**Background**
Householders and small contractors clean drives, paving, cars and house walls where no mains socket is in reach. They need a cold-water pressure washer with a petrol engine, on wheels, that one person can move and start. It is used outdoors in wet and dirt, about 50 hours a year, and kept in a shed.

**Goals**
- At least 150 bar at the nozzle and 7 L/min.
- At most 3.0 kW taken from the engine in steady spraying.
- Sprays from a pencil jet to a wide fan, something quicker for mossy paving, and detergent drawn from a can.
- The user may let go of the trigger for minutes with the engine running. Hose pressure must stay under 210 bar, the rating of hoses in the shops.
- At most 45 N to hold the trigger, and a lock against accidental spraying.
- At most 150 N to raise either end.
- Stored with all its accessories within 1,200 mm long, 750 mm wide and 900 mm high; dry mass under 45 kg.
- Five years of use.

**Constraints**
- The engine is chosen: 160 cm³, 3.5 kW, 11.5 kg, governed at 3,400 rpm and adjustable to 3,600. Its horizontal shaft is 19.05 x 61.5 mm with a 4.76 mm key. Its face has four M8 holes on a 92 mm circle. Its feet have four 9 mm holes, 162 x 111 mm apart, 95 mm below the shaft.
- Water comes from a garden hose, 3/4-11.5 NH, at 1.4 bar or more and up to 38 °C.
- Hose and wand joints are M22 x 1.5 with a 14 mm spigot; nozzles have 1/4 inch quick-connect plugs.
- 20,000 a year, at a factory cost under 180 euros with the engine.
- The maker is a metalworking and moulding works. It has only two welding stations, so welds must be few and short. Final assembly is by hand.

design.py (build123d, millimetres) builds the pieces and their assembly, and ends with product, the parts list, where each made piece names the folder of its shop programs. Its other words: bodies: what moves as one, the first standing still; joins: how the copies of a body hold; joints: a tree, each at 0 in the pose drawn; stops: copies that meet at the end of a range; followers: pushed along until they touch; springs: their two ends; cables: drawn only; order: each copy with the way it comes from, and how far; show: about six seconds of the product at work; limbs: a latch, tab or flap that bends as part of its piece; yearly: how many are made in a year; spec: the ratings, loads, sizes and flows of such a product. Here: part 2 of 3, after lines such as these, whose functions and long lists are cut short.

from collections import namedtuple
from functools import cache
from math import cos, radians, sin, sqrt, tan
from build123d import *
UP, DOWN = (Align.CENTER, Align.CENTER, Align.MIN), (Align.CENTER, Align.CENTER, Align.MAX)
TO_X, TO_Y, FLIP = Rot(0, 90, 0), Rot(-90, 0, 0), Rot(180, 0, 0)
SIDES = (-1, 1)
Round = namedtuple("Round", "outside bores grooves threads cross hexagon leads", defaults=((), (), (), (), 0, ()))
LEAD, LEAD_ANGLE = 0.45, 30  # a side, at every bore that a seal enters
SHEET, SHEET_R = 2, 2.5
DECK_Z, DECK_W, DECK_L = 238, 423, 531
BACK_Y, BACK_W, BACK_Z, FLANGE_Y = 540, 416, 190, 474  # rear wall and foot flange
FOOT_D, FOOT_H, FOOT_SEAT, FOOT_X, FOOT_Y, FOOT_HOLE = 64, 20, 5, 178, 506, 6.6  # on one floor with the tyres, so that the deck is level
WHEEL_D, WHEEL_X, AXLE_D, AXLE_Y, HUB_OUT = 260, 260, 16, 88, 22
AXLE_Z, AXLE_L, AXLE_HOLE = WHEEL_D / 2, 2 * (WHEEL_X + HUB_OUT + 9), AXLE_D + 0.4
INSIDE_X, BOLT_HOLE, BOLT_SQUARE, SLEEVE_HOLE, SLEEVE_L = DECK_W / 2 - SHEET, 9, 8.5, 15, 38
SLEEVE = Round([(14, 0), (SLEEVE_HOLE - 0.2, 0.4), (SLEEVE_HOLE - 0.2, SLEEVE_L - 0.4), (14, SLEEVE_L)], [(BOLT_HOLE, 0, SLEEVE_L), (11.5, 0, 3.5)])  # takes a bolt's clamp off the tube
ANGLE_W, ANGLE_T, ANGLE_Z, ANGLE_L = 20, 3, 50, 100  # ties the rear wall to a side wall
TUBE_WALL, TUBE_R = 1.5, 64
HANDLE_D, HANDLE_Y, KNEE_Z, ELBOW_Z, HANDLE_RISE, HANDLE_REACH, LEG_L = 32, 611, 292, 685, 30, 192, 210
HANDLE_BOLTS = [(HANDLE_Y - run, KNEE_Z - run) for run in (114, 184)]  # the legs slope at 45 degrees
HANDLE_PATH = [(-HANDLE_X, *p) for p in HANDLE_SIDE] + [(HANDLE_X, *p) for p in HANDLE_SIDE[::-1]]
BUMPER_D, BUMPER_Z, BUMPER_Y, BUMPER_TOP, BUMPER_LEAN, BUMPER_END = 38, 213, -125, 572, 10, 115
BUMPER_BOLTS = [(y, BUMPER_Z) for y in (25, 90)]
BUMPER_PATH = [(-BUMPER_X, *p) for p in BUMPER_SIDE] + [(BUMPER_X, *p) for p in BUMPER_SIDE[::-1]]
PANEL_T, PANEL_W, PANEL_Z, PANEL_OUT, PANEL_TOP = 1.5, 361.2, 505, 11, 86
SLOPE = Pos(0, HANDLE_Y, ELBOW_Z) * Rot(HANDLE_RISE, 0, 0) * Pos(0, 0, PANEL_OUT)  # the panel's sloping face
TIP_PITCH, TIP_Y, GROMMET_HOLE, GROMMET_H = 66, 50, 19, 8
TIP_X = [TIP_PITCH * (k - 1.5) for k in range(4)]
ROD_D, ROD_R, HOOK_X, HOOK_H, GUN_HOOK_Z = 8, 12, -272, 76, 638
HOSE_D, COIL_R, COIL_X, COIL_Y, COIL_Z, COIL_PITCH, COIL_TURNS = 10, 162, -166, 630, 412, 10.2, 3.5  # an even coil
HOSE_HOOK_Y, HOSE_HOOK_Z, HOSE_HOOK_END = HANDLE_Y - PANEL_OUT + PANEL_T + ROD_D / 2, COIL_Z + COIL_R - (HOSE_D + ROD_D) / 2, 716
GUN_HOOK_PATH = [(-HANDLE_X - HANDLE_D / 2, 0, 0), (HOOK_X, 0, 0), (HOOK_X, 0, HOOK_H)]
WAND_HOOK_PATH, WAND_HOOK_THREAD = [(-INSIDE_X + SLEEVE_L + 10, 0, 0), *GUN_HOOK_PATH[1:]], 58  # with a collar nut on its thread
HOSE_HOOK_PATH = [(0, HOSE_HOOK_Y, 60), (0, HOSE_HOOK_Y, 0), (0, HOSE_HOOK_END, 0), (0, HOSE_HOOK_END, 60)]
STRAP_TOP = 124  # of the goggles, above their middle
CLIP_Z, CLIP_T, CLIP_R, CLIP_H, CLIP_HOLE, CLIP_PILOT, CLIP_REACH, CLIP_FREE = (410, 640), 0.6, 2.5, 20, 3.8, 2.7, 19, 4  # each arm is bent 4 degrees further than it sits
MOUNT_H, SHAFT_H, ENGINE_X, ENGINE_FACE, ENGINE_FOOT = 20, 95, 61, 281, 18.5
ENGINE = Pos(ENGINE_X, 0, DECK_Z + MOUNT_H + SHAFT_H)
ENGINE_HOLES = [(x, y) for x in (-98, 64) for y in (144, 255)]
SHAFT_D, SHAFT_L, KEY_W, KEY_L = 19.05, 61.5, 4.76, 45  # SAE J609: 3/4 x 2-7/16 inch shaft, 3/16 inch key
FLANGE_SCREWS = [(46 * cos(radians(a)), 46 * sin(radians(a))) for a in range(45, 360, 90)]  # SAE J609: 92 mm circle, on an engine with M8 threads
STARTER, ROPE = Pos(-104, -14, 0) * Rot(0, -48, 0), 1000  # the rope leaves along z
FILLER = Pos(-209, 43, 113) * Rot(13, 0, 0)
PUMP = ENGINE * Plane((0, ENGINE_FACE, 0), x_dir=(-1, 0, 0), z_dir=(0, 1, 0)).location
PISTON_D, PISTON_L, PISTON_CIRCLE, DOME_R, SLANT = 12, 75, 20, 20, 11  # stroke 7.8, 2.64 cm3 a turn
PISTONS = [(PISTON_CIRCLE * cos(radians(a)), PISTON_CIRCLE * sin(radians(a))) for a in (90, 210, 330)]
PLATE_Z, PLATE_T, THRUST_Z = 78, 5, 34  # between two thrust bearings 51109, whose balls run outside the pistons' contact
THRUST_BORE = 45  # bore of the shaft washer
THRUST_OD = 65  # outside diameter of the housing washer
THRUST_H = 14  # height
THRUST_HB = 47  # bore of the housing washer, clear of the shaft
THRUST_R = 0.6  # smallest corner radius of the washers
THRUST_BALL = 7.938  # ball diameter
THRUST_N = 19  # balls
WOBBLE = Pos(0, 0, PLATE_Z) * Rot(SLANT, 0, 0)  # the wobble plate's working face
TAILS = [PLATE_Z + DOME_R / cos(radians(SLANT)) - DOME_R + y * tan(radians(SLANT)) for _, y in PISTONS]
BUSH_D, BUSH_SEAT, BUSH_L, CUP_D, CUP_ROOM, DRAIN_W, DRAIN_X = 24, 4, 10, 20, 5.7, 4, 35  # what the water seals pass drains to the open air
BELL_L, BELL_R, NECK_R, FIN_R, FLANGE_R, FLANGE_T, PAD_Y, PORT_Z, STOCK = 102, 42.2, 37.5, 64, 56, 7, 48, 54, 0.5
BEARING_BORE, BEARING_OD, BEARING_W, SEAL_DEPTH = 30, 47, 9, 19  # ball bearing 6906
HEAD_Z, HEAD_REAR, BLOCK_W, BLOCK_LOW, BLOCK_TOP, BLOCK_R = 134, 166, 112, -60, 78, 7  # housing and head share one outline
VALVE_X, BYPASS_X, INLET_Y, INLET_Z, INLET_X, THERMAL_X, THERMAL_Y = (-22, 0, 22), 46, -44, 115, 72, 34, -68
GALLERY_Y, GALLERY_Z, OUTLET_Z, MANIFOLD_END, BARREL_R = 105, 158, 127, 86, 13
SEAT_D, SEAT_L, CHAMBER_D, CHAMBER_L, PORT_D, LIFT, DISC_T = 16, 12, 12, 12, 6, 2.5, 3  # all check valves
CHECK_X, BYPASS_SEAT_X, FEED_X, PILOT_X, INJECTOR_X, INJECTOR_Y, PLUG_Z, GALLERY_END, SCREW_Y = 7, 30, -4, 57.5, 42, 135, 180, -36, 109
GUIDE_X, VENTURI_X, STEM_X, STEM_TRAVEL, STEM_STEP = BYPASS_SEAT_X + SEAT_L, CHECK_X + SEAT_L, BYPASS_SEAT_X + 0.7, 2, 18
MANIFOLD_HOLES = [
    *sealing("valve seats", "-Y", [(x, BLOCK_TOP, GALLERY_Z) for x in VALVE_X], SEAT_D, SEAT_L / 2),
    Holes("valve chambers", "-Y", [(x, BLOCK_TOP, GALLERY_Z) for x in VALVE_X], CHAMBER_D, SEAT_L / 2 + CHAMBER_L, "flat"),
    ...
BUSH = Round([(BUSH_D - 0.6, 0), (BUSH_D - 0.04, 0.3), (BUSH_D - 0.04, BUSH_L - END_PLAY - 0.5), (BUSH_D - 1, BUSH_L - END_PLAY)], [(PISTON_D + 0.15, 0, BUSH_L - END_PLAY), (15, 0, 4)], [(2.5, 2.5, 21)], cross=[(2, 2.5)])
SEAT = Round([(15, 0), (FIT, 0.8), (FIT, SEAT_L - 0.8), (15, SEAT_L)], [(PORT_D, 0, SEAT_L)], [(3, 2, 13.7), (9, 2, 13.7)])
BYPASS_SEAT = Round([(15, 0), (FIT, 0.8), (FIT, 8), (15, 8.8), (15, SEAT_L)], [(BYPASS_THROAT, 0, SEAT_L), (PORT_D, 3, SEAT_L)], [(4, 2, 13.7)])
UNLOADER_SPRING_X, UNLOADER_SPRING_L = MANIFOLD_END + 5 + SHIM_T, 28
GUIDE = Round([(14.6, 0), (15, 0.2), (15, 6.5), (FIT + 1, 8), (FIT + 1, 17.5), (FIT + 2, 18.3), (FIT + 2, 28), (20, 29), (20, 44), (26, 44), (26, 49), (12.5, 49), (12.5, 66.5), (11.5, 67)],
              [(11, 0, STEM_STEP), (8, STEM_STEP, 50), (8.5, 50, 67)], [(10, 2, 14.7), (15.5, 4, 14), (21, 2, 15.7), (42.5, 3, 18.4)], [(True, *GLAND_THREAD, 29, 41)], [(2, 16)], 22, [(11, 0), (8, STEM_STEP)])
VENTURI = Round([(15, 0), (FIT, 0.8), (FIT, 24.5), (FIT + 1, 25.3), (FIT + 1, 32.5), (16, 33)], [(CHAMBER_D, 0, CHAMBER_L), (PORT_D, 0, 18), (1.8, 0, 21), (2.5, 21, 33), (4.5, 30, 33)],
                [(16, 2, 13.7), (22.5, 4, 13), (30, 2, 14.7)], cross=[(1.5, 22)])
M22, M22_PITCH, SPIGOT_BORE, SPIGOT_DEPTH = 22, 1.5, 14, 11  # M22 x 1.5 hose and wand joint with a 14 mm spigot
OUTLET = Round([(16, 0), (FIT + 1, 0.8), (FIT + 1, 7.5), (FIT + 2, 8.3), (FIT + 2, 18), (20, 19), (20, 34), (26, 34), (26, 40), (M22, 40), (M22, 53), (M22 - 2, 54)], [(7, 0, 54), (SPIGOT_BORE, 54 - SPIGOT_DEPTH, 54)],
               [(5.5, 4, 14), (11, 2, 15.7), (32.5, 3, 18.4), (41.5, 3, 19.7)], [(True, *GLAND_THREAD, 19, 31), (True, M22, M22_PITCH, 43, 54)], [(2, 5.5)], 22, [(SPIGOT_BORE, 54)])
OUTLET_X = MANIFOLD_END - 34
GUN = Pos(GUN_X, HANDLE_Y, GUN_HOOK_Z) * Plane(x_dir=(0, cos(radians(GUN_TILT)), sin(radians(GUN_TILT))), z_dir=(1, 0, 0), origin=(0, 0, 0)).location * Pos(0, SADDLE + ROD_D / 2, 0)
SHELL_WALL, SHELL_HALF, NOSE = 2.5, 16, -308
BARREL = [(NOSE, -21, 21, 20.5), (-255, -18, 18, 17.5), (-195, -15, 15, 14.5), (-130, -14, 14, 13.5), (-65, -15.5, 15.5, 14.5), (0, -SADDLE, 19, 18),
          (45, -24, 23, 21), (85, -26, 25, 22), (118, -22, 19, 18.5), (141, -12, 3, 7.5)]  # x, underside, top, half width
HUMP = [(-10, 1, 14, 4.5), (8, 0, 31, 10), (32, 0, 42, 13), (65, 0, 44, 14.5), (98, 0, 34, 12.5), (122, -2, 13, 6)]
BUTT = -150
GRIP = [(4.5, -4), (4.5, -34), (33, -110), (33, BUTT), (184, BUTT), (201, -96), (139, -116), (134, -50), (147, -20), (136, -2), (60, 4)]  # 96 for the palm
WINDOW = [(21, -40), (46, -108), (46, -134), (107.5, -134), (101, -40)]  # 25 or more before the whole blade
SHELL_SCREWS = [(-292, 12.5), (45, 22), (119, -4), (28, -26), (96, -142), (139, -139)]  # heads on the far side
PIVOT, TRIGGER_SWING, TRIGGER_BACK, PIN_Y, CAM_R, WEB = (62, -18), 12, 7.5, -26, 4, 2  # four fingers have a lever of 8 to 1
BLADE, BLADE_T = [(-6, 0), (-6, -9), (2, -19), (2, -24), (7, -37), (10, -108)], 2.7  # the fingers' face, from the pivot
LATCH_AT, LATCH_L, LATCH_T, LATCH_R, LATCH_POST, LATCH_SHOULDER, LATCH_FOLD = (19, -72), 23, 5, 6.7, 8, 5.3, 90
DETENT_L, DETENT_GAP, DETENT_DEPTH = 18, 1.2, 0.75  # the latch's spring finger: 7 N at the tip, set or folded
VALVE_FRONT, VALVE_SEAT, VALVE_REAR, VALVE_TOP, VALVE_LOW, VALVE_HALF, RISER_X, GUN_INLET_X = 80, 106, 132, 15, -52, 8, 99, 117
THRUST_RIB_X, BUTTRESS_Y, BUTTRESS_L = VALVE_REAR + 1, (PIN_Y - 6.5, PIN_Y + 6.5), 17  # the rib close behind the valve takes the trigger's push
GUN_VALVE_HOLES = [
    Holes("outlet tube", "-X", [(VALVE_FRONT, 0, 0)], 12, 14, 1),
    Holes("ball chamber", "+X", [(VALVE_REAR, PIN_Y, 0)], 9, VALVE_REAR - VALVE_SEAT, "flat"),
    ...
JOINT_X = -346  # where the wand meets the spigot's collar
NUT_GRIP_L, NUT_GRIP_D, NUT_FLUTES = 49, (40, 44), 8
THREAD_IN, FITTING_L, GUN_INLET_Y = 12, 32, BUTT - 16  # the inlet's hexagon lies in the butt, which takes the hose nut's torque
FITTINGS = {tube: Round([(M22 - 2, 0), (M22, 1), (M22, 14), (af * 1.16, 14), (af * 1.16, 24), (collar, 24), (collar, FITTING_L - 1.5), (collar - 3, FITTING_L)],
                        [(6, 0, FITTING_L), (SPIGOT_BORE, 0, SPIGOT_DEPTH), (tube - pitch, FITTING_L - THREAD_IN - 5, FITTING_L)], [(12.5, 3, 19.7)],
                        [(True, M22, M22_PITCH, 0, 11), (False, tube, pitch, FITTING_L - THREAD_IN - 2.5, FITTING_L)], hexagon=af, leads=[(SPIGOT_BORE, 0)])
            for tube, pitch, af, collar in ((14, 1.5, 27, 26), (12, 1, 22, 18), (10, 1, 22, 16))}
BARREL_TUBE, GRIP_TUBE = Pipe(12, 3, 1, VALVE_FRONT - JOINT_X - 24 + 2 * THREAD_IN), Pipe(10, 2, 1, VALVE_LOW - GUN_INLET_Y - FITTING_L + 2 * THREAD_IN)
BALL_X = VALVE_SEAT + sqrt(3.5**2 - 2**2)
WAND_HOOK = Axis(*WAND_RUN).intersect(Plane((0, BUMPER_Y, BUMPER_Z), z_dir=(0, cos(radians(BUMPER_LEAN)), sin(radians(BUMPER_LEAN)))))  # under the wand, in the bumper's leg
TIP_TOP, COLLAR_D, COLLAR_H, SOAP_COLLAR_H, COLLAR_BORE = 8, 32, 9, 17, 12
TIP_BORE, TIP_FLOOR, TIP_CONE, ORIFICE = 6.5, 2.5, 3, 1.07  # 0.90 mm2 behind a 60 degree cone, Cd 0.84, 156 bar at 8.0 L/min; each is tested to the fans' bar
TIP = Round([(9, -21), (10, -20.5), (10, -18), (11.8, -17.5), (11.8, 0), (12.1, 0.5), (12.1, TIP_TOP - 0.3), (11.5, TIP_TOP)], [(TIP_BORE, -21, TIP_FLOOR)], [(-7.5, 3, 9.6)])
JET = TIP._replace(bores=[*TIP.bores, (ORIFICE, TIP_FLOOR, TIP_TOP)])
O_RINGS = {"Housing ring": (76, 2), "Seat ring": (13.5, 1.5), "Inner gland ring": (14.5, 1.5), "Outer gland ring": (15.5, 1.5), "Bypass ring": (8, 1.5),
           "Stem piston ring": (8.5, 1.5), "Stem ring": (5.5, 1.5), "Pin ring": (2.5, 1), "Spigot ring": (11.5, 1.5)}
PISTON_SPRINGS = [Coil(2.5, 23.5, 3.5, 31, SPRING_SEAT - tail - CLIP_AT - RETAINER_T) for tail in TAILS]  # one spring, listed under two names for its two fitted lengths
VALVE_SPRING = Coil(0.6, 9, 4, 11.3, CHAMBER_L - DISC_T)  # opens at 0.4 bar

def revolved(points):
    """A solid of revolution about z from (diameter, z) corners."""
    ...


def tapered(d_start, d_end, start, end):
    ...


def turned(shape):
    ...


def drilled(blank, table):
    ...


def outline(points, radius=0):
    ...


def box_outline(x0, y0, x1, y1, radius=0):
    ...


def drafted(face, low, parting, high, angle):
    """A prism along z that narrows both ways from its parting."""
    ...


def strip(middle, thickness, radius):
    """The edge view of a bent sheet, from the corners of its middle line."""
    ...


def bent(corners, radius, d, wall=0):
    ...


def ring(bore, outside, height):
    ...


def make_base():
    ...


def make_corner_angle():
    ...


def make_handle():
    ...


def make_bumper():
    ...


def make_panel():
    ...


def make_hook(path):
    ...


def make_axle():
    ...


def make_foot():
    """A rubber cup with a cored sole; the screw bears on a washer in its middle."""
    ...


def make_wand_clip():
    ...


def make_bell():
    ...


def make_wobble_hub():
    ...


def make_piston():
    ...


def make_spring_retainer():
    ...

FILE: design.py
def manifold_forging():
    """Forged lying on its base, z up from the plane of its two bores."""
    low, end, rear = BLOCK_TOP - GALLERY_Y - 1, MANIFOLD_END + 1.5, -PLUG_Z - 2
    with BuildPart() as manifold:
        with Locations(*[Pos(0, -z, 0) * TO_X for z in (GALLERY_Z, OUTLET_Z)]):
            Cylinder(BARREL_R, 2 * end + 2)
        add(drafted(outline([(GALLERY_END - 1, rear), (end, rear), (end, 23 - OUTLET_Z), (FEED_X - 11, 23 - OUTLET_Z), (FEED_X - 11, 15 - GALLERY_Z), (GALLERY_END - 1, 15 - GALLERY_Z)]), -20, 0, 20, 4), mode=Mode.INTERSECT)
        add(drafted(box_outline(GALLERY_END - 1, rear, PILOT_X + 11, -HEAD_Z, 5), low, 0, 7, 3))
        with Locations((INJECTOR_X, -OUTLET_Z, 0)):
            Cone(11, 9, INJECTOR_Y - GALLERY_Y + 1, align=UP)
            with PolarLocations(0, 10, 18):  # the injector's boss is ribbed
                add(drafted(box_outline(6, -2.5, 12.6, 2.5, 1.8), 0, 0, INJECTOR_Y - GALLERY_Y - 2, 3))
    return Pos(0, GALLERY_Y, 0) * TO_Y * manifold.part


def make_manifold():
    with BuildPart() as manifold:
        add(manifold_forging())
        add(drafted(box_outline(GALLERY_END, BLOCK_TOP, MANIFOLD_END, INJECTOR_Y), 0, 0, PLUG_Z, 0), mode=Mode.INTERSECT)
    return drilled(manifold.part, MANIFOLD_HOLES)


def make_poppet():
    """A disc with three legs, which guide it and end its lift."""
    with BuildPart() as poppet:
        Cone(5, 4.95, DISC_T, align=UP)
        with PolarLocations(0, 3):
            add(drafted(box_outline(4.55, -1.1, 5.72, 1.1), 0, 0, CHAMBER_L - LIFT, 0.6))
    return poppet.part


def make_spring(coil):
    return ring(coil.outer - 2 * coil.wire, coil.outer, coil.fitted)


# ---- Gun and wands
@cache
def gun_body(inset):
    """Barrel, grip and guard on the +z side, so far inside their skin."""
    with BuildPart() as barrel:
        for sections in (BARREL, HUMP):
            ends = {sections[0][0]: inset, sections[-1][0]: -inset}
            for x, low, high, half in sections:
                with BuildSketch(Plane((x + ends.get(x, 0), (low + high) / 2, -0.6), x_dir=(0, 1, 0), z_dir=(1, 0, -0.02))):
                    Ellipse((high - low) / 2 - inset, half - inset)
            loft()
    with BuildPart() as body:
        add(drafted(offset(outline(GRIP, 8), -inset, mode=Mode.PRIVATE), -2, -2, SHELL_HALF - inset, 1.5))
        add(drafted(offset(outline(WINDOW, 8), inset + 0.5, mode=Mode.PRIVATE), -3, SHELL_HALF, SHELL_HALF, 1.5), mode=Mode.SUBTRACT)
        fillet(body.faces().sort_by(Axis.Z)[-1].edges(), 5 - inset)
        add(barrel.part)
    return body.part


def make_gun_shell(side):
    """side 1 takes the screws' threads, side -1 their heads."""
    with BuildPart() as inside:  # bosses and ribs
        with Locations(*SHELL_SCREWS):
            Cone(*((4, 4.5) if side > 0 else (5.6, 6.1)), 25, align=UP)
        with Locations((*PIVOT, 7.2)):
            Cone(4.2, 4.6, 20, align=UP)
        for x, low, high in ((-200, -20, 20), (-70, -20, 20), (VALVE_FRONT - 1.2, -8, 45), (THRUST_RIB_X, -36, -12)):
            add(drafted(box_outline(x - 1.1, low, x + 1.1, high), 0, 25, 25, 0.6))
        for y in BUTTRESS_Y:  # from the rib behind the valve to the grip's rear wall
            add(drafted(box_outline(THRUST_RIB_X, y - 1.1, THRUST_RIB_X + BUTTRESS_L, y + 1.1), 0, 25, 25, 0.6))
        add(drafted(box_outline(GUN_INLET_X - 21, BUTT + 5.4, GUN_INLET_X + 21, BUTT + 7.6), 0, 25, 25, 0.6))  # second bearing of the inlet's hexagon
        with Locations((RISER_X - 8, PIN_Y / 2, VALVE_HALF), (GUN_INLET_X + 4, PIN_Y, VALVE_HALF)):  # pads that grip the valve
            Cone(1.5, 1.9, 20, align=UP)
        add(gun_body(SHELL_WALL / 2), mode=Mode.INTERSECT)
    with BuildPart() as shell:
        add(gun_body(0))
        add(gun_body(SHELL_WALL), mode=Mode.SUBTRACT)
        add(inside.part)
        split(bisect_by=Plane.XY)
        with Locations(Pos(NOSE - 5, 0, -0.1) * TO_X):
            Cylinder(BARREL_TUBE.d / 2 + 0.15, VALVE_FRONT - NOSE + 5, align=UP, mode=Mode.SUBTRACT)
        with BuildSketch(Plane.XZ.offset(-BUTT - 9)), Locations((GUN_INLET_X, -0.05)):
            RegularPolygon(FITTINGS[GRIP_TUBE.d].hexagon / 2 + 0.15, 6, major_radius=False)
        extrude(amount=12, mode=Mode.SUBTRACT)
        add(drafted(box_outline(PIVOT[0] + BLADE[2][0], -44, PIVOT[0] + 23, -33), -0.1, -0.1, 7.5, 0.6), mode=Mode.SUBTRACT)  # the trigger rests on the slot's front end
        with Locations(PIVOT):
            Cylinder(2.02, 12.1, align=UP, mode=Mode.SUBTRACT)
        with Locations(*SHELL_SCREWS):
            add(revolved([(0, -1), (3, -1), (2.8, 11), (0, 11)] if side > 0 else [(0, -1), (3.8, -1), (3.8, 3), (7.2, 3), (7.7, 25), (0, 25)]), mode=Mode.SUBTRACT)
    return shell.part if side > 0 else mirror(shell.part, Plane.XY)


def detent_vee():
    tip = LATCH_POST / 2 - DETENT_DEPTH
    return outline([(0, tip), (1.4, tip + 1.4), (-1.4, tip + 1.4)])


def make_trigger():
    """A T section: the finger's blade in front, the web behind; origin on its pivot."""
    back, post = [(22.7, -107), (24, -80), (24, -66), (18, -32), (12.5, -17), (6.3, -11.8), (4, 0)], WEB + LATCH_SHOULDER
    with BuildPart() as trigger:
        add(drafted(outline([*BLADE, *[(x + BLADE_T, y) for x, y in BLADE[::-1]]]), -7, 0, 7, 1))
        add(drafted(outline([*[(x + 2, max(y, -107)) for x, y in BLADE], *back]), -WEB, 0, WEB, 0.6))  # its heel stops on the grip
        for spot, d, half in (((0, 0), 11, 7), ((TRIGGER_BACK - CAM_R, PIN_Y - PIVOT[1]), 2 * CAM_R, WEB)):  # hub, and the cam that pushes the pin
            with Locations(spot):
                add(revolved([(0, -half), (d - half / 35, -half), (d, 0), (d - half / 35, half), (0, half)]))
        Cylinder(2.1, 20, mode=Mode.SUBTRACT)
        with Locations(LATCH_AT):
            for low, high in ((0.2 - LATCH_R, -3.5), (DETENT_L + 1, LATCH_L - 1)):  # the latch stops on these pads
                add(drafted(box_outline(-LATCH_R - 3, low, -LATCH_R, high), 0, 0, WEB + LATCH_T - 0.5, 0.6))
            add(tapered(LATCH_POST, LATCH_POST - 0.1, WEB, post))
            Cylinder(1.45, 20, mode=Mode.SUBTRACT)
        with Locations(*[Pos(LATCH_AT) * Rot(0, 0, angle) for angle in (0, LATCH_FOLD)]):  # a notch for each of its two positions
            add(drafted(detent_vee(), WEB, WEB, post + 1, -0.6), mode=Mode.SUBTRACT)
    return trigger.part


def make_latch():
    """Folded out, it props the trigger against the grip; a spring finger along its edge clicks into the post's notches."""
    inner = LATCH_POST / 2 + 0.15
    with BuildSketch() as face:
        add(box_outline(0, -1.3, LATCH_L + 1, LATCH_R))
        Circle(LATCH_L, mode=Mode.INTERSECT)  # the tip's push goes through the pivot
        Circle(LATCH_R)
        add([box_outline(-LATCH_R, -LATCH_R, 0, 0), box_outline(-1.5, 0, 0, LATCH_R)])
        Circle(LATCH_POST / 2 + 0.1, mode=Mode.SUBTRACT)
        add([box_outline(-1.5 - DETENT_GAP, inner - DETENT_GAP, DETENT_L, inner), box_outline(-1.5 - DETENT_GAP, inner - DETENT_GAP, -1.5, LATCH_R + 1)], mode=Mode.SUBTRACT)
        add(detent_vee())
    with BuildPart() as latch:
        add(drafted(face.sketch, 0, 0, LATCH_T, 0.6))
        add(drafted(box_outline(DETENT_L + 1, -0.8, LATCH_L - 1.5, LATCH_R - 0.5, 1), LATCH_T, LATCH_T, LATCH_T + 4, 2))  # thumb tab
    return latch.part


def gun_valve_forging():
    front, rear, top, low = VALVE_FRONT - 1.2, VALVE_REAR + 1.2, VALVE_TOP + 1.2, VALVE_LOW - 1.2
    return drafted(outline([(front, top), (front, -35), (GUN_INLET_X - 9, -35), (GUN_INLET_X - 9, low), (GUN_INLET_X + 9, low), (GUN_INLET_X + 9, -35), (rear, -35), (rear, -17), (RISER_X + 8, -17), (RISER_X + 8, top)], 3),
                   -VALVE_HALF, 0, VALVE_HALF, 3)


def make_gun_valve():
    with BuildPart() as valve:
        add(gun_valve_forging())
        add(drafted(box_outline(VALVE_FRONT, VALVE_LOW, VALVE_REAR, VALVE_TOP), -10, -10, 10, 0), mode=Mode.INTERSECT)
    return drilled(valve.part, GUN_VALVE_HOLES)


def make_pipe(pipe):
    return ring(pipe.d - 2 * pipe.wall, pipe.d, pipe.length)

def make_nut_grip():
    front, rear = NUT_GRIP_D
    with BuildPart() as grip:
        add(revolved([(27.8, 10.5), (28, 0), (35.6, 0), (36, 2), (front - 1, 2), (front, 3), (rear, NUT_GRIP_L), (rear - 5, NUT_GRIP_L), (front - 4.6, 5), (32.4, 5), (31.8, 21), (28, 21)]))
        flute = Pos((front + rear) / 4 + 1.9, 0, 28) * Rot(0, 2.5, 0) * scale(Sphere(3, mode=Mode.PRIVATE), (1, 1, 5.5), mode=Mode.PRIVATE)
        with PolarLocations(0, NUT_FLUTES, 180 / NUT_FLUTES):
            add(flute, mode=Mode.SUBTRACT)
    return grip.part


def make_slotted(shape, slot):
    """A round piece with a slot across its end: the unloader's stem and seat."""
    with BuildPart() as piece:
        add(turned(shape))
        with Locations((0, 0, shape.outside[-1][1])):
            Box(20, *slot, align=DOWN, mode=Mode.SUBTRACT)
    return piece.part


def make_tip(fan=None):
    with BuildPart() as tip:
        add(turned(TIP if fan else JET))
        if not fan or fan.dome < TIP_CONE:
            add(tapered(TIP_CONE, 0.5, TIP_FLOOR, TIP_FLOOR + (TIP_CONE - 0.5) / 2 / tan(radians(LEAD_ANGLE))), mode=Mode.SUBTRACT)
        if fan:
            with BuildSketch(Plane.YZ):
                with Locations((0, fan.centre - fan.dome / 2)):
                    SlotCenterToCenter(fan.dome, fan.dome, rotation=90)
                split(bisect_by=Plane.YZ)
            revolve(axis=Axis.Z, mode=Mode.SUBTRACT)
            half = TIP_TOP * tan(radians(fan.vee / 2))
            with BuildSketch(Plane.YZ):
                Polygon((0, fan.root), (half, fan.root + TIP_TOP), (-half, fan.root + TIP_TOP), align=None)
            extrude(amount=COLLAR_BORE, both=True, mode=Mode.SUBTRACT)
    return tip.part


def make_tip_collar(height):
    """A knurled cup round a hub; the tall one has a window for its wide fan."""
    rim = height - 2.5
    with BuildPart() as collar:
        add(revolved([(0, 0), (16, 0), (16.6, rim), (25.4, rim), (26, 0), (29.4, 0), (30, rim), (COLLAR_D, rim), (COLLAR_D - 0.2, height - 0.6), (COLLAR_D - 1.4, height), (0, height)]))
        with PolarLocations(0, 20):
            add(drafted(box_outline(14, -1.1, 15.9, 1.1), rim - 6, rim, rim, 1))
        if height > COLLAR_H:
            add(drafted(box_outline(-11, -8.8, 11, 8.8, 2), TIP_TOP - 2, rim, rim, 1))
            add(drafted(box_outline(-9, -6.8, 9, 6.8, 1), TIP_TOP, height, height, 2), mode=Mode.SUBTRACT)
        Cone(COLLAR_BORE / 2 + 0.04, COLLAR_BORE / 2 - 0.05, COLLAR_H, align=UP, mode=Mode.SUBTRACT)
    return collar.part


# ---- Bought engine, its inside undrawn
def block(x0, x1, y0, y1, z0, z1, radius=0):
    return drafted(box_outline(x0, y0, x1, y1, radius), z0, z0, z1, 0)


@cache
def make_engine_block():
    with BuildPart() as engine:
        with Locations(Pos(0, 88, 0) * TO_Y):  # crankcase and the pump's face
            Cylinder(74, ENGINE_FACE - 98, align=UP)
            Cylinder(57, ENGINE_FACE - 88, align=UP)
        add(block(-113, 79, 129, 270, -SHAFT_H, ENGINE_FOOT - SHAFT_H, 15))
        add(block(-60, 42, 110, 278, -SHAFT_H + 5, 0, 10))
        add(block(-32, 52, 125, 250, 50, 190, 20))  # cylinder and head
        for z in range(0, 190, 11):
            add(block(-52, 78, 96 if z > 60 else 120, 215 if z > 60 else 175, z, z + 3, 8))
        add(block(-47, 68, 140, 250, 188, 203, 14))
        with Locations(Pos(24, 232, 198) * TO_Y):  # camshaft pulley's housing
            Cylinder(44, 30, align=UP)
        with Locations(Pos(40, 165, 150) * TO_X):  # exhaust port
            Cylinder(22, 40, align=UP)
        add(block(-178, -60, 150, 200, 0, 20))  # tank bracket
        with Locations(Pos(-115, 165, 150) * TO_X):  # carburettor
            Cylinder(18, 90, align=UP)
        add(block(-150, -100, 135, 195, 122, 183, 12))
        with Locations(Pos(58, 246, -26) * Rot(0, 52, 0)):  # oil filler with its cap
            Cylinder(13, 42, align=UP)
            Box(5, 24, 54, align=UP)
        with Locations(Pos(60, 190, -28) * TO_X):  # governor shaft
            Cylinder(6, 24, align=UP)
        with Locations(*[(x, y, ENGINE_FOOT - SHAFT_H) for x, y in ENGINE_HOLES]):
            Hole(BOLT_HOLE / 2, ENGINE_FOOT)
            Cylinder(11, 35, align=UP, mode=Mode.SUBTRACT)  # room for the bolts
        with Locations((58, 166, ENGINE_FOOT - SHAFT_H)):
            Hole(5, 10)
        for y, d in ((182, 7), (201, 11), (220, 7)):
            with Locations(Pos(79, y, ENGINE_FOOT / 2 - SHAFT_H) * TO_X):
                Hole(d / 2, 12)
        with Locations(Pos(0, ENGINE_FACE, 0) * TO_Y):
            add(revolved([(0, 0), (SHAFT_D + 0.1, 0), (SHAFT_D + 0.1, -19.9), (41, -19.9), (41, -30.1), (0, -30.1)]), mode=Mode.SUBTRACT)
            with Locations(*FLANGE_SCREWS):
                Hole(4, 18)
    return engine.part


def make_engine_shaft():
    with BuildPart() as shaft:
        add(revolved([(0, -30), (40, -30), (40, -20), (SHAFT_D, -20), (SHAFT_D, SHAFT_L - 1), (SHAFT_D - 2, SHAFT_L), (0, SHAFT_L)]))
        add(block((SHAFT_D - KEY_W) / 2, SHAFT_D, -KEY_W / 2, KEY_W / 2, SHAFT_L - KEY_L - 2, SHAFT_L - 2), mode=Mode.SUBTRACT)
    return shaft.part


def make_fan_cover():
    slope = Plane((12, 32, 175), x_dir=(1, 0, 0), z_dir=(0, -82, 58))
    with BuildPart() as cover:
        with BuildSketch(Plane.XZ.offset(-2)) as face:
            Polygon((-104, -108), (119, -108), (119, 50), (74, 221), (-46, 221), (-104, 50), align=None)
            for corner, radius in (((-104, -108), 100), ((119, -108), 80), ((119, 50), 250), ((-104, 50), 250), ((74, 221), 22), ((-46, 221), 22)):
                fillet(face.vertices().sort_by_distance(corner)[0], radius)
        extrude(amount=86, dir=(0, 1, 0))
        split(bisect_by=slope, keep=Keep.BOTTOM)
        fillet([e for e in cover.edges() if e.bounding_box().max.Y < 70 and (e.length < 160 or e.geom_type != GeomType.LINE or e.center().Z < 100)], 7)
        with BuildSketch(slope):  # recess for the label
            add(outline([(-66, -36), (68, -36), (48, 36), (-44, 36)], 12))
        extrude(amount=-3, mode=Mode.SUBTRACT)
    return cover.part


def make_recoil_starter():
    with BuildPart() as starter:
        add(revolved([(0, 0), (200, 0), (198, 4), (190, 6), (146, 35), (58, 42), (0, 43)]))
        for d in (152, 161, 170, 179, 188):  # three fields of curved air slots
            with BuildSketch(Plane.XZ):
                with Locations((d / 2, 35 - (d - 146) * 0.66)):
                    Rectangle(2.4, 9)
            slot = revolve(axis=Axis.Z, revolution_arc=100, mode=Mode.PRIVATE)
            with PolarLocations(0, 3, 105):
                add(slot, mode=Mode.SUBTRACT)
        for length, turn in ((36, 0), (22, 15)):  # long and short radial slots
            with Locations((0, 0, 33)), PolarLocations(30 + length / 2, 12, turn):
                Box(length, 3.5, 12, align=UP, mode=Mode.SUBTRACT)
        with PolarLocations(101, 3, 95):  # lugs with flange nuts
            Cylinder(11, 3, align=UP)
            Cylinder(7, 5, align=UP)
        with BuildSketch():
            with PolarLocations(101, 3, 95):
                RegularPolygon(5.8, 6)
        extrude(amount=10)
    with BuildPart() as placed:
        add(Pos(0, 2, 0) * Rot(90, 0, 0) * starter.part)
        with Locations(STARTER):  # rope guide
            Cone(15, 9, 46, align=DOWN)
            Hole(5.1, 8)
    return placed.part


def make_starter_grip():
    with BuildPart() as grip:
        Cylinder(5, 8, align=DOWN)  # seats in the rope guide
        Cone(8, 10, 26, align=UP)
        add(drafted(box_outline(-9, -34, 9, 14, 5), 24, 30, 42, 8))
    return grip.part


def make_fuel_tank():
    with BuildPart() as tank:
        add(block(-238, -178, 12, 255, -22, 113))
        fillet(tank.edges(), 12)
        add(block(-209.5, -206.5, 10, 257, -24, 115))  # welded seam
        with BuildPart(mode=Mode.PRIVATE) as belly:
            add(block(-200, -120, 16, 250, 20, 66))
            fillet(belly.edges(), 8)
        add(belly.part)
        with Locations(FILLER):
            add(revolved([(0, -12), (48, -12), (48, 72), (0, 72)]))
    return tank.part


def make_fuel_cap():
    with BuildPart() as cap:
        add(revolved([(48, 63), (70, 63), (68, 85), (60, 91), (46, 94), (45, 93), (0, 94), (0, 72), (48, 72)]))
        with Locations((0, 0, 66)), PolarLocations(36, 8, 10):
            Box(9, 10, 17, align=UP, mode=Mode.SUBTRACT)
    return cap.part


def make_air_cleaner():
    with BuildPart() as cleaner:
        for z, side, radius in ((183, 128, 10), (230, 140, 10), (230.5, 166, 18), (248, 166, 18), (263, 142, 12)):
            with BuildSketch(Plane.XY.offset(z)), Locations((-126, 165)):
                RectangleRounded(side, side, radius)
        loft(ruled=True)
        for y in (135, 195):  # the lid's catches
            add(block(-44, -41, y - 13, y + 13, 231, 239))
    return cleaner.part


def make_valve_cover():
    with BuildPart() as cover:
        with BuildSketch(Plane.XZ.offset(-182)):
            with BuildLine():
                Polyline((-38, 231), (-38, 203), (66, 203), (66, 231))
                ThreePointArc((66, 231), (14, 243), (-38, 231))
            make_face()
        extrude(amount=48, dir=(0, 1, 0))
        fillet([e for e in cover.edges() if e.bounding_box().max.Z > 230], 6)
        with BuildSketch(Plane.XZ.offset(-190)):  # recess for the label
            add(box_outline(-22, 230, 50, 250))
            with Locations((14, 124)):
                Circle(117.5, mode=Mode.SUBTRACT)
        extrude(amount=32, dir=(0, 1, 0), mode=Mode.SUBTRACT)
        add(block(-47, 68, 144, 230, 203, 208, 12))
        with BuildSketch(Plane.XY.offset(208)):
            with Locations((-27, 170), (50, 170)):
                RegularPolygon(6, 6)
        extrude(amount=6)
    return cover.part


def make_plug_lead():
    with BuildPart() as lead:
        add(bent([(37, 118, 190), (37, 118, 234), (2, 118, 234)], 12, 19))
        with Locations((37, 118, 190)):
            Cone(13, 10, 22, align=UP)
        add(bent([(4, 118, 234), (-36, 118, 234), (-36, 106, 190)], 20, 7))
        split(bisect_by=Plane.XY.offset(190))
        add(make_engine_block(), mode=Mode.SUBTRACT)
    return lead.part


def make_silencer():
    with BuildPart() as shield:
        for x, wide, high, z in ((80, 160, 157, 151), (84, 160, 157, 151), (84.5, 154, 151, 151), (136, 136, 144, 150), (161, 104, 127, 147)):
            with BuildSketch(Plane.YZ.offset(x)), Locations((175, z)):
                RectangleRounded(wide, high, 22)
        loft(ruled=True)
        with BuildSketch(Plane.YZ.offset(161)):
            for y, length in ((147, 46), (162, 34), (193, 34), (207, 46)):
                with Locations((y, 182 - length / 2)):
                    SlotOverall(length, 7, rotation=90)
        extrude(amount=-5, mode=Mode.SUBTRACT)
        with Locations(Pos(150, 175, 117) * TO_X):  # exhaust outlet in its ring
            add(revolved([(48, 0), (64, 0), (64, 12), (60, 14), (48, 14)]))
            Cylinder(24, 20, align=UP, mode=Mode.SUBTRACT)
            add(ring(23, 26, 20))
        with Locations(*[Pos(x, 104, z) * TO_Y for x, z in ((97, 156), (105, 142), (105, 128))]):
            Cylinder(3.5, 14, mode=Mode.SUBTRACT)
    return shield.part


def make_engine_controls():
    with BuildPart() as controls:
        with BuildSketch(Plane.XY.offset(163)):
            add(outline([(-172, 92), (-112, 92), (-112, 135), (-172, 135)], 6))
        extrude(amount=2)
        add(bent([(-118, 98, 164), (-118, 84, 164), (-118, 52, 112), (-118, 38, 112), (-118, 38, 132)], 4, 5))  # throttle lever
        with Locations(Pos(-158, 84, 164.5) * TO_X):  # choke rod's ring
            Torus(10, 2)
        with Locations(Pos(-172, 104, 167) * TO_X):  # fuel pump and its line
            Cylinder(13, 12)
        add(bent([(-174, 104, 167), (-190, 104, 167), (-190, 104, 130), (-190, 72, 122)], 8, 5))
    return controls.part


# ---- Bought wheels, hoses and fittings
def make_tyre():
    rim = WHEEL_D / 2
    with BuildPart() as tyre:
        with BuildSketch(Plane.XZ):
            with BuildLine():
                Polyline((112, -39), (100, -40), (70, -40), (60, -33), (60, -29), (52, -29), (52, 29), (60, 29), (60, 33), (70, 40), (100, 40), (112, 39))
                Spline((112, 39), (121, 26), (rim - 4, 0), (121, -26), (112, -39))
            make_face()
        revolve(axis=Axis.Z)
        for row, (z, drop, lean) in enumerate(((0, 0, 0), (12, 1, 9), (23.5, 4, 20), (33.5, 10, 42))):  # diamond tread
            with Locations(*[Rot(0, 0, (k + row / 2) * 360 / 32) * Pos(rim - drop, 0, s * z) * Rot(0, 90 - s * lean, 45) for k in range(32) for s in (SIDES if row else (1,))]):
                Box(13.5, 13.5, 7, align=DOWN)
    return tyre.part


def make_wheel_rim():
    inner = DECK_W / 2 + 0.5 - WHEEL_X
    with BuildPart() as rim:
        well = [(38, 8), (90, 8), (97, 12), (99, 24), (104, 31), (112, 33), (120, 33), (120, 29), (104, 29)]
        add(revolved([(AXLE_D + 0.1, inner), (26, inner), (26, -20), (38, -20), *[(d, -z) for d, z in well], *well[::-1], (36, HUB_OUT - 3), (30, HUB_OUT), (AXLE_D + 0.1, HUB_OUT)]))
        with BuildSketch():
            with PolarLocations(34, 4, 20):
                RegularPolygon(7, 6)
        extrude(amount=14, both=True)
        with PolarLocations(42, 1, 65):  # valve
            Cylinder(4, 26, align=UP)
    return rim.part


def make_tube_plug(d):
    """A ribbed insert for a tube's end."""
    bore = d - 2 * TUBE_WALL
    return turned(Round([(bore - 1, -12), (bore + 0.5, -11.5), (bore + 0.5, 0), (d - 0.5, 0), (d - 0.5, 1), (d - 2, 1.5)], [(bore - 8, -12, 0)], [(z, 3, bore - 5) for z in (-9.5, -5.5, -1.5)]))


def make_push_nut():
    """A thin hat over a dished spring washer, whose teeth bite the axle; they are drawn as they sit."""
    with BuildPart() as nut:
        add(revolved([(AXLE_D - 0.1, 1.2), (27, 0), (27, 0.4), (AXLE_D - 0.1, 1.6)]))
        with PolarLocations(AXLE_D / 2, 6):
            Box(8, 2, 6, mode=Mode.SUBTRACT)
        add(revolved([(27, 0), (28, 0), (28, 1.5), (20, 3), (19, 10), (16, 11.5), (0, 11.5), (0, 11), (15.8, 11), (18, 9.7), (19, 2.6), (27, 1.1)]))
    return nut.part


def make_pressure_hose():
    """The coil, from its left end; both ends hang down in their bend guards and hand nuts."""
    end = Round([(25, -135), (27, -134), (27, -95), (19, -93), (13, -20)], [(M22, -135, -123)], [(z, 1.5, 9.5 - z / 14) for z in range(-89, -24, 4)])
    with BuildPart() as tail:
        add(turned(end))
        with Locations((0, 0, -115)), PolarLocations(14, 10):
            Box(3, 3, 42, mode=Mode.SUBTRACT)
        Cylinder(HOSE_D / 2, 21, align=DOWN)
    coil = Helix(COIL_PITCH, COIL_PITCH * COIL_TURNS, COIL_R)
    with BuildPart() as hose:
        with BuildSketch(Plane.XZ), Locations((COIL_R, 0)):
            Circle(HOSE_D / 2)
        sweep(path=coil, is_frenet=True)
        with Locations(Pos(COIL_R, 0, 0) * TO_Y, Pos(-COIL_R, 0, COIL_PITCH * COIL_TURNS) * TO_Y):
            add(tail.part)
    return hose.part


def make_goggles():
    with BuildPart() as goggles:
        with BuildSketch(Plane.YZ) as face:
            with Locations((0, -38), (0, 38)):
                Circle(41)
            with Locations((16, 0)):
                Rectangle(50, 76)
        extrude(amount=-42, taper=0)
        with BuildSketch(Plane.YZ):
            add(offset(face.sketch_local, -4, mode=Mode.PRIVATE))
        extrude(amount=-2, mode=Mode.SUBTRACT)
        with BuildSketch(Plane.YZ.offset(-4)):
            add(offset(face.sketch_local, -2, mode=Mode.PRIVATE))
        extrude(amount=-40, mode=Mode.SUBTRACT)
        with BuildSketch(Plane.XZ):  # head strap, over the hook
            add(strip([(-19, 78), (-15.5, STRAP_TOP - 8), (-15.5, STRAP_TOP + 0.75), (-26.5, STRAP_TOP + 0.75), (-60, 85), (-135, 20), (-110, -70), (-30, -95), (-30, -78)], 1.5, 4))
        extrude(amount=6, both=True)
    return goggles.part


def make_banjo():
    with BuildPart() as banjo:
        add(ring(10.1, 17, 14))
        with Locations(Pos(0, 0, 7) * TO_X * FLIP):
            add(revolved([(0, 5), (13, 5), (13, 30), (7.8, 30), (7.8, 36), (8.6, 36), (6.4, 42), (0, 42)]))
            Cylinder(2, 42, align=UP, mode=Mode.SUBTRACT)
        Cylinder(5.05, 14, align=UP, mode=Mode.SUBTRACT)
    return banjo.part


def make_turbo_nozzle():
    with BuildPart() as nozzle:
        add(turned(Round([(20, 0), (28, 6), (38, 16), (38, 30), (24, 84)], [(12, 0, 13), (17, 78, 84)])))
        with PolarLocations(0, 12):
            with Locations(Pos(16.2, 0, 56) * Rot(0, -7.4, 0)):
                Box(4, 3, 50, mode=Mode.SUBTRACT)
            with Locations((19.5, 0, 20)):
                Box(4, 3, 24, mode=Mode.SUBTRACT)
    return nozzle.part


def make_quick_coupler():
    with BuildPart() as coupler:
        add(turned(Round([(21, 0), (25, 1), (25, 20), (20, 21)], grooves=[(6, 1, 24), (9, 3, 23), (13, 1, 24), (16, 1, 24)])))
        with BuildSketch(Plane.XY.offset(21)):
            RegularPolygon(9.5, 6, major_radius=False)
        extrude(amount=19)
        add(revolved([(0, 0), (12, 0), (12, 21), (7, 21), (7, 27), (14, 27), (14, 40), (0, 40)]), mode=Mode.SUBTRACT)
    return coupler.part


def make_inlet_swivel():
    with BuildPart() as inlet:
        add(turned(Round([(16, -10), (18, -9), (18, 0), (24, 0), (24, 9), (36, 10), (36, 26), (34, 27)], [(11, -10, 27), (27, 15, 27)])))  # 3/4-11.5 NH female
        with PolarLocations(22, 8):
            with Locations((0, 0, 19)):
                Cylinder(6, 19, mode=Mode.SUBTRACT)
    return inlet.part


def thrust_helper(bore, outside):
    with BuildPart() as washer:
        Cylinder(outside / 2, (THRUST_H - 0.55 * THRUST_BALL) / 2, align=(Align.CENTER, Align.CENTER, Align.MIN))
        Cylinder(bore / 2, THRUST_H, mode=Mode.SUBTRACT)
        fillet(washer.edges().filter_by(GeomType.CIRCLE).group_by(Axis.Z)[0], THRUST_R)
        with Locations((0, 0, THRUST_H / 2 + 0.02 * THRUST_BALL - 0.02)):
            Torus((THRUST_BORE + THRUST_OD) / 4, 0.52 * THRUST_BALL, mode=Mode.SUBTRACT)  # the groove that the balls run in
    return washer.part


def make_thrust_housing_washer():
    return thrust_helper(THRUST_HB, THRUST_OD)


def make_thrust_balls():
    with BuildPart() as balls:
        Cylinder((THRUST_BORE + THRUST_OD) / 4 + 0.58 * THRUST_BALL, 0.35 * THRUST_BALL)  # the cage
        Cylinder((THRUST_BORE + THRUST_OD) / 4 - 0.58 * THRUST_BALL, THRUST_H, mode=Mode.SUBTRACT)
        with PolarLocations((THRUST_BORE + THRUST_OD) / 4, THRUST_N):
            Sphere(THRUST_BALL / 2)
    return Pos(0, 0, THRUST_H / 2) * balls.part


def make_thrust_shaft_washer():
    return Location((0, 0, THRUST_H), (180, 0, 0)) * thrust_helper(THRUST_BORE, THRUST_OD - 0.2)


def make_lip_seal(d, outside, h):
    """A U section that opens to +z, its lips drawn free."""
    w = outside - d
    return revolved([(d + 0.2, 0), (outside, 0), (outside, 0.5 * h), (outside + 0.6, h), (outside - 0.3 * w, h), (d + 0.5 * w, 0.5 * h), (d + 0.3 * w, h), (d - 0.6, h), (d, 0.5 * h)])


def make_o_ring(name):
    bore, cord = O_RINGS[name]
    return Torus((bore + cord) / 2, cord / 2)


def make_screw(d, length, head, height, key):
    with BuildPart() as screw:
        add(revolved([(0, -length), (d - 1.2, -length), (d, 0.6 - length), (d, 0), (head, 0), (head, 0.9 * height), (0.9 * head, height), (0, height)]))
        with BuildSketch(Plane.XY.offset(height)):
            RegularPolygon(key / 2, 6, major_radius=False)
        extrude(amount=-0.55 * height, mode=Mode.SUBTRACT)
    return screw.part


def make_tapping_screw(length):
    with BuildPart() as screw:
        add(revolved([(0, -length), (0.7, -length), (3.5, 2.8 - length), (3.5, 0), (6.6, 0), (6.6, 1.7), (4.5, 2.9), (0, 2.9)]))
        with Locations((0, 0, 2.9)), PolarLocations(0, 2, 0, 180):
            Box(3.6, 0.8, 1.5, align=DOWN, mode=Mode.SUBTRACT)
    return screw.part


def make_carriage_bolt():
    with BuildPart() as bolt:
        add(revolved([(0, -50), (6.5, -50), (8, -49.2), (8, 0), (20, 0), (20, 0.8), (16, 2.7), (9, 4.1), (0, 4.5)]))
        Box(8, 8, 5, align=DOWN)
    return bolt.part


def make_nut(d, across, height, flange=0):
    with BuildPart() as nut:
        add(turned(Round([(across, 0), (across * 1.16, 0.6), (across * 1.16, height - 0.6), (across, height)], hexagon=across)))
        if flange:
            add(revolved([(0, 0), (flange, 0), (flange, 1.2), (across - 1, 2.4), (0, 2.4)]))
        Hole(d / 2)
    return nut.part


def make_plug(d, length, key, collar=0):
    with BuildPart() as plug:
        Cylinder(d / 2, length, align=DOWN)
        if collar:
            Cylinder(collar / 2, 3, align=UP)
        with BuildSketch(Plane.XY.offset(3 * bool(collar))):
            RegularPolygon(key / 2, 6, major_radius=False)
        extrude(amount=-length / 2, mode=Mode.SUBTRACT)
    return plug.part


def make_circlip():
    with BuildPart() as clip:
        add(ring(9, 18.5, 1.1))
        with Locations((10, 0, 0)):
            Box(20, 7.6, 3, mode=Mode.SUBTRACT)
    return clip.part


def make_flange_bolt():
    return make_nut(8, 13, 8.1, 18) + turned(Round([(6.5, -25), (8, -24.2), (8, 0), (9, 0), (9, 8.1)]))


def make_mount():
    """Stud plate, rubber and tapped plate."""
    top = MOUNT_H - 2
    return (turned(Round([(6.5, -20), (8, -19.2), (8, 0), (29.4, 0), (29.4, 2)])), turned(Round([(30, 2), (30, top)], [(12.5, top - 6, top)])),
            turned(Round([(12.5, top - 6), (12.5, top), (29.4, top), (29.4, MOUNT_H)], [(8, MOUNT_H - 7, MOUNT_H)])))


# ---- Where the pieces lie
def along_x(x, z):
    """In one of the manifold's two bores."""
    return PUMP * Pos(x, GALLERY_Y, z) * TO_X


def outward(side, x, y, z):
    return Pos(side * x, y, z) * Rot(0, side * 90, 0)


def at(place, *point):
    return list((place * Pos(*point or (0, 0, 0))).position)


def way(place, *direction):
    return list(Vector(at(place, *direction or (0, 0, 1))) - place.position)


VALVES = [*[PUMP * Pos(x, INLET_Y, HEAD_Z - SEAT_L / 2) for x in VALVE_X], *[PUMP * Pos(x, BLOCK_TOP - SEAT_L / 2, GALLERY_Z) * TO_Y for x in VALVE_X], along_x(CHECK_X, OUTLET_Z)]
THRUSTS = [PUMP * Pos(0, 0, THRUST_Z), PUMP * WOBBLE * Pos(0, 0, -PLATE_T) * FLIP]
PISTON_AT = [PUMP * Pos(x, y, tail) for (x, y), tail in zip(PISTONS, TAILS)]

BORE_AT = [PUMP * Pos(x, y, HEAD_Z) for x, y in PISTONS]
BYPASS_AT, GUIDE_AT, STEM_AT = along_x(BYPASS_SEAT_X, GALLERY_Z), along_x(GUIDE_X, GALLERY_Z), along_x(STEM_X, GALLERY_Z)
VENTURI_AT, OUTLET_AT, ADJUSTER = along_x(VENTURI_X, OUTLET_Z), along_x(OUTLET_X, OUTLET_Z), along_x(UNLOADER_SPRING_X, GALLERY_Z)
BREATHER, DRAIN = PUMP * Pos(0, PAD_Y, PORT_Z) * TO_Y, PUMP * Pos(0, -PAD_Y, PORT_Z) * TO_Y * FLIP
INLET, THERMAL = PUMP * Pos(INLET_X, INLET_Y, INLET_Z) * TO_X, PUMP * Pos(THERMAL_X, THERMAL_Y, INLET_Z) * TO_Y * FLIP
PLUGS = [*[PUMP * Pos(x, BLOCK_LOW, GALLERY_Z) * TO_Y * FLIP for x in (*VALVE_X, BYPASS_X)], along_x(GALLERY_END, GALLERY_Z) * FLIP,
         *[PUMP * Pos(x, GALLERY_Y, PLUG_Z) for x in (FEED_X, PILOT_X)], GUN * Pos(RISER_X, VALVE_TOP, 0) * TO_Y]
MOUNTS = [ENGINE * Pos(x, y, -SHAFT_H - MOUNT_H) for x, y in ENGINE_HOLES]
WHEELS = [outward(s, WHEEL_X, AXLE_Y, AXLE_Z) for s in SIDES]
FEET = [Pos(s * FOOT_X, FOOT_Y, FOOT_H) for s in SIDES]
BOLTS = [outward(s, INSIDE_X, *p) * FLIP for bolts in (BUMPER_BOLTS, HANDLE_BOLTS) for s in SIDES for p in bolts]  # z runs inward from the wall
HOOKS = [Pos(0, WAND_HOOK.Y, WAND_HOOK.Z), Pos(0, HANDLE_Y, GUN_HOOK_Z), Pos(COIL_X, 0, HOSE_HOOK_Z)]
HOOK_SEAT = HOOKS[0] * outward(-1, INSIDE_X, 0, 0) * FLIP
TIP_AT = [SLOPE * Pos(x, TIP_Y, GROMMET_H) for x in TIP_X]
TRIGGER, JOINT, GUN_PIN_AT = GUN * Pos(*PIVOT), GUN * Pos(JOINT_X, 0, 0) * TO_X, GUN * Pos(PIVOT[0] + TRIGGER_BACK, PIN_Y, 0) * TO_X
GUN_INLET, GUN_BALL = GUN * Pos(GUN_INLET_X, GUN_INLET_Y, 0) * TO_Y, GUN * Pos(BALL_X, PIN_Y, 0) * TO_X
LATCH = TRIGGER * Pos(*LATCH_AT, WEB)
BIG_RINGS = {root: [place * Pos(0, 0, z) for place, shape in [*[(v, SEAT) for v in VALVES], (BYPASS_AT, BYPASS_SEAT), (GUIDE_AT, GUIDE), (VENTURI_AT, VENTURI), (OUTLET_AT, OUTLET)]
                    for z, width, d in shape.grooves if (width, d) == (2, root)] for root in (13.7, 14.7, 15.7)}

if __name__ == "__main__":
    seat, poppet, piston, retainer, bush = turned(SEAT), make_poppet(), make_piston(), make_spring_retainer(), turned(BUSH)
    valve_spring, long_spring, u_cup = make_spring(VALVE_SPRING), make_spring(PISTON_SPRINGS[1]), make_lip_seal(PISTON_D, CUP_D, 5)
    tyre, rim, push_nut, foot, clip, collar = make_tyre(), make_wheel_rim(), make_push_nut(), make_foot(), make_wand_clip(), make_tip_collar(COLLAR_H)
    bolt, flange_nut, thin_nut, plug, circlip = make_carriage_bolt(), make_nut(8, 13, 8, 17.9), make_nut(6, 10, 3), make_plug(8, 8, 4), make_circlip()
    m6x25, m6x45, m8x25, m8x50 = make_screw(6, 25, 10, 6, 5), make_screw(6, 45, 10, 6, 5), make_screw(8, 25, 13, 8, 6), make_screw(8, 50, 13, 8, 6)
    long_tapper, short_tapper = make_tapping_screw(13), make_tapping_screw(9.5)
    housing_washer, balls, shaft_washer = make_thrust_housing_washer(), make_thrust_balls(), make_thrust_shaft_washer()
    seat_ring, inner_ring, outer_ring, face_ring = map(make_o_ring, ("Seat ring", "Inner gland ring", "Outer gland ring", "Bypass ring"))
    handle_plug, bumper_plug = make_tube_plug(HANDLE_D), make_tube_plug(BUMPER_D)
    (low_plate, rubber, top_plate), flange_bolt, sleeve, angle = make_mount(), make_flange_bolt(), turned(SLEEVE), make_corner_angle()
    cap = revolved([(ROD_D - 0.3, -44), (12, -44), (12, 0), (10, 3.5), (5, 5), (0, 5), (0, 0), (ROD_D - 0.3, 0)])
    grommet = revolved([(11.4, 0), (28, 0), (30, -1), (30, -GROMMET_H), (GROMMET_HOLE, -GROMMET_H), (GROMMET_HOLE, -GROMMET_H - PANEL_T), (24, -GROMMET_H - PANEL_T), (22, -12), (11.4, -12)])
    m6x16, lock_nut = make_screw(6, 16, 10, 6, 5), make_nut(6, 10, 5.2) + Pos(0, 0, 5.2) * revolved([(6, 0), (9.4, 0), (8, 1.8), (6, 1.8)])
    large_washer, lock_washer, port_ring, banjo_ring = ring(6.4, 18, 1.6), ring(8.1, 14.8, 2), ring(16, 20, 1.5), ring(10, 14, 1)
    assembly = Compound(children=[
        Pos() * make_base(),  # Base-1
        *[Pos(s * INSIDE_X, BACK_Y - SHEET, ANGLE_Z) * Rot(0, 0, 225 - 45 * s) * angle for s in SIDES],  # Corner angle
        Pos() * make_handle(),  # Handle-1
        Pos() * make_panel(),  # Panel-1
        Pos() * make_bumper(),  # Bumper-1
        *[Plane(HANDLE_PATH[end], z_dir=(0, -1, -1)).location * handle_plug for end in (0, -1)],  # Handle plug
        *[Pos(BUMPER_PATH[end]) * TO_Y * bumper_plug for end in (0, -1)],  # Bumper plug
        HOOKS[0] * make_hook(WAND_HOOK_PATH),  # Wand hook-1
        HOOKS[1] * make_hook(GUN_HOOK_PATH),  # Gun hook-1
        HOOKS[2] * make_hook(HOSE_HOOK_PATH),  # Hose hook-1
        *[hook * Pos(path[-1]) * cap for hook, path in zip(HOOKS, (WAND_HOOK_PATH, GUN_HOOK_PATH, HOSE_HOOK_PATH))],  # Hook cap
        HOOK_SEAT * FLIP * make_nut(8, 13, 4),  # Hook collar nut-1
        *[place * sleeve for place in (*BOLTS, HOOK_SEAT * Pos(0, 0, SLEEVE_L) * FLIP)],  # Sleeve
        *[place * Pos(0, 0, -SHEET) * FLIP * bolt for place in BOLTS],  # Carriage bolt
        *[place * Pos(0, 0, SLEEVE_L) * flange_nut for place in (*BOLTS, HOOK_SEAT)],  # Flange nut
        *[place * foot for place in FEET],  # Foot
        *[place * Pos(0, 0, -FOOT_SEAT - 1.6) * large_washer for place in FEET],  # Foot washer
        *[place * Pos(0, 0, -FOOT_SEAT - 1.6) * FLIP * m6x16 for place in FEET],  # Foot screw
        *[place * Pos(0, 0, SHEET) * lock_nut for place in FEET],  # Foot nut
        outward(1, 0, AXLE_Y, AXLE_Z) * make_axle(),  # Axle-1
        *[place * rim for place in WHEELS],  # Wheel rim
        *[place * tyre for place in WHEELS],  # Tyre
        *[place * Pos(0, 0, HUB_OUT + 0.3) * push_nut for place in WHEELS],  # Push nut
        *[Pos(INSIDE_X, HANDLE_Y, z) * clip for z in CLIP_Z],  # Wand clip
        *[outward(1, INSIDE_X + CLIP_T, HANDLE_Y, z) * short_tapper for z in CLIP_Z],  # Clip screw
        *[place * grommet for place in TIP_AT],  # Grommet
        *[place * low_plate for place in MOUNTS],  # Mount lower plate
        *[place * rubber for place in MOUNTS],  # Mount rubber
        *[place * top_plate for place in MOUNTS],  # Mount upper plate
        *[place * Pos(0, 0, -SHEET) * FLIP * flange_nut for place in MOUNTS],  # Mount nut
        *[place * Pos(0, 0, MOUNT_H + ENGINE_FOOT) * flange_bolt for place in MOUNTS],  # Engine bolt
        ENGINE * make_engine_block(),  # Engine block-1
        ENGINE * make_fan_cover(),  # Fan cover-1
        ENGINE * make_recoil_starter(),  # Recoil starter-1
        ENGINE * STARTER * make_starter_grip(),  # Starter grip-1
        ENGINE * make_fuel_tank(),  # Fuel tank-1
        ENGINE * FILLER * make_fuel_cap(),  # Fuel cap-1
        ENGINE * make_air_cleaner(),  # Air cleaner-1
        ENGINE * make_valve_cover(),  # Valve cover-1
        ENGINE * make_plug_lead(),  # Plug lead-1
        ENGINE * make_silencer(),  # Silencer-1
        ENGINE * make_engine_controls(),  # Engine controls-1
        PUMP * make_engine_shaft(),  # Engine shaft-1
        PUMP * block((SHAFT_D - KEY_W) / 2, (SHAFT_D + KEY_W) / 2, -KEY_W / 2, KEY_W / 2, SHAFT_L - KEY_L - 2, SHAFT_L - 2),  # Key-1
        PUMP * make_bell(),  # Pump bell-1
        *[PUMP * Pos(*p, FLANGE_T) * lock_washer for p in FLANGE_SCREWS],  # Lock washer
        *[PUMP * Pos(*p, FLANGE_T + 2) * m8x25 for p in FLANGE_SCREWS],  # Pump screw
        PUMP * Pos(0, 0, 2.5) * make_lip_seal(BEARING_BORE, BEARING_OD, 7),  # Shaft seal-1
        PUMP * Pos(0, 0, SEAL_DEPTH - BEARING_W) * ring(35.1, BEARING_OD, BEARING_W),  # Bearing outer ring-1
        PUMP * Pos(0, 0, SEAL_DEPTH - BEARING_W) * ring(BEARING_BORE, 35, BEARING_W),  # Bearing inner ring-1
        *[place * housing_washer for place in THRUSTS],  # Thrust housing washer
        *[place * balls for place in THRUSTS],  # Thrust balls
        *[place * shaft_washer for place in THRUSTS],  # Thrust shaft washer
        PUMP * make_wobble_hub(),  # Wobble hub-1
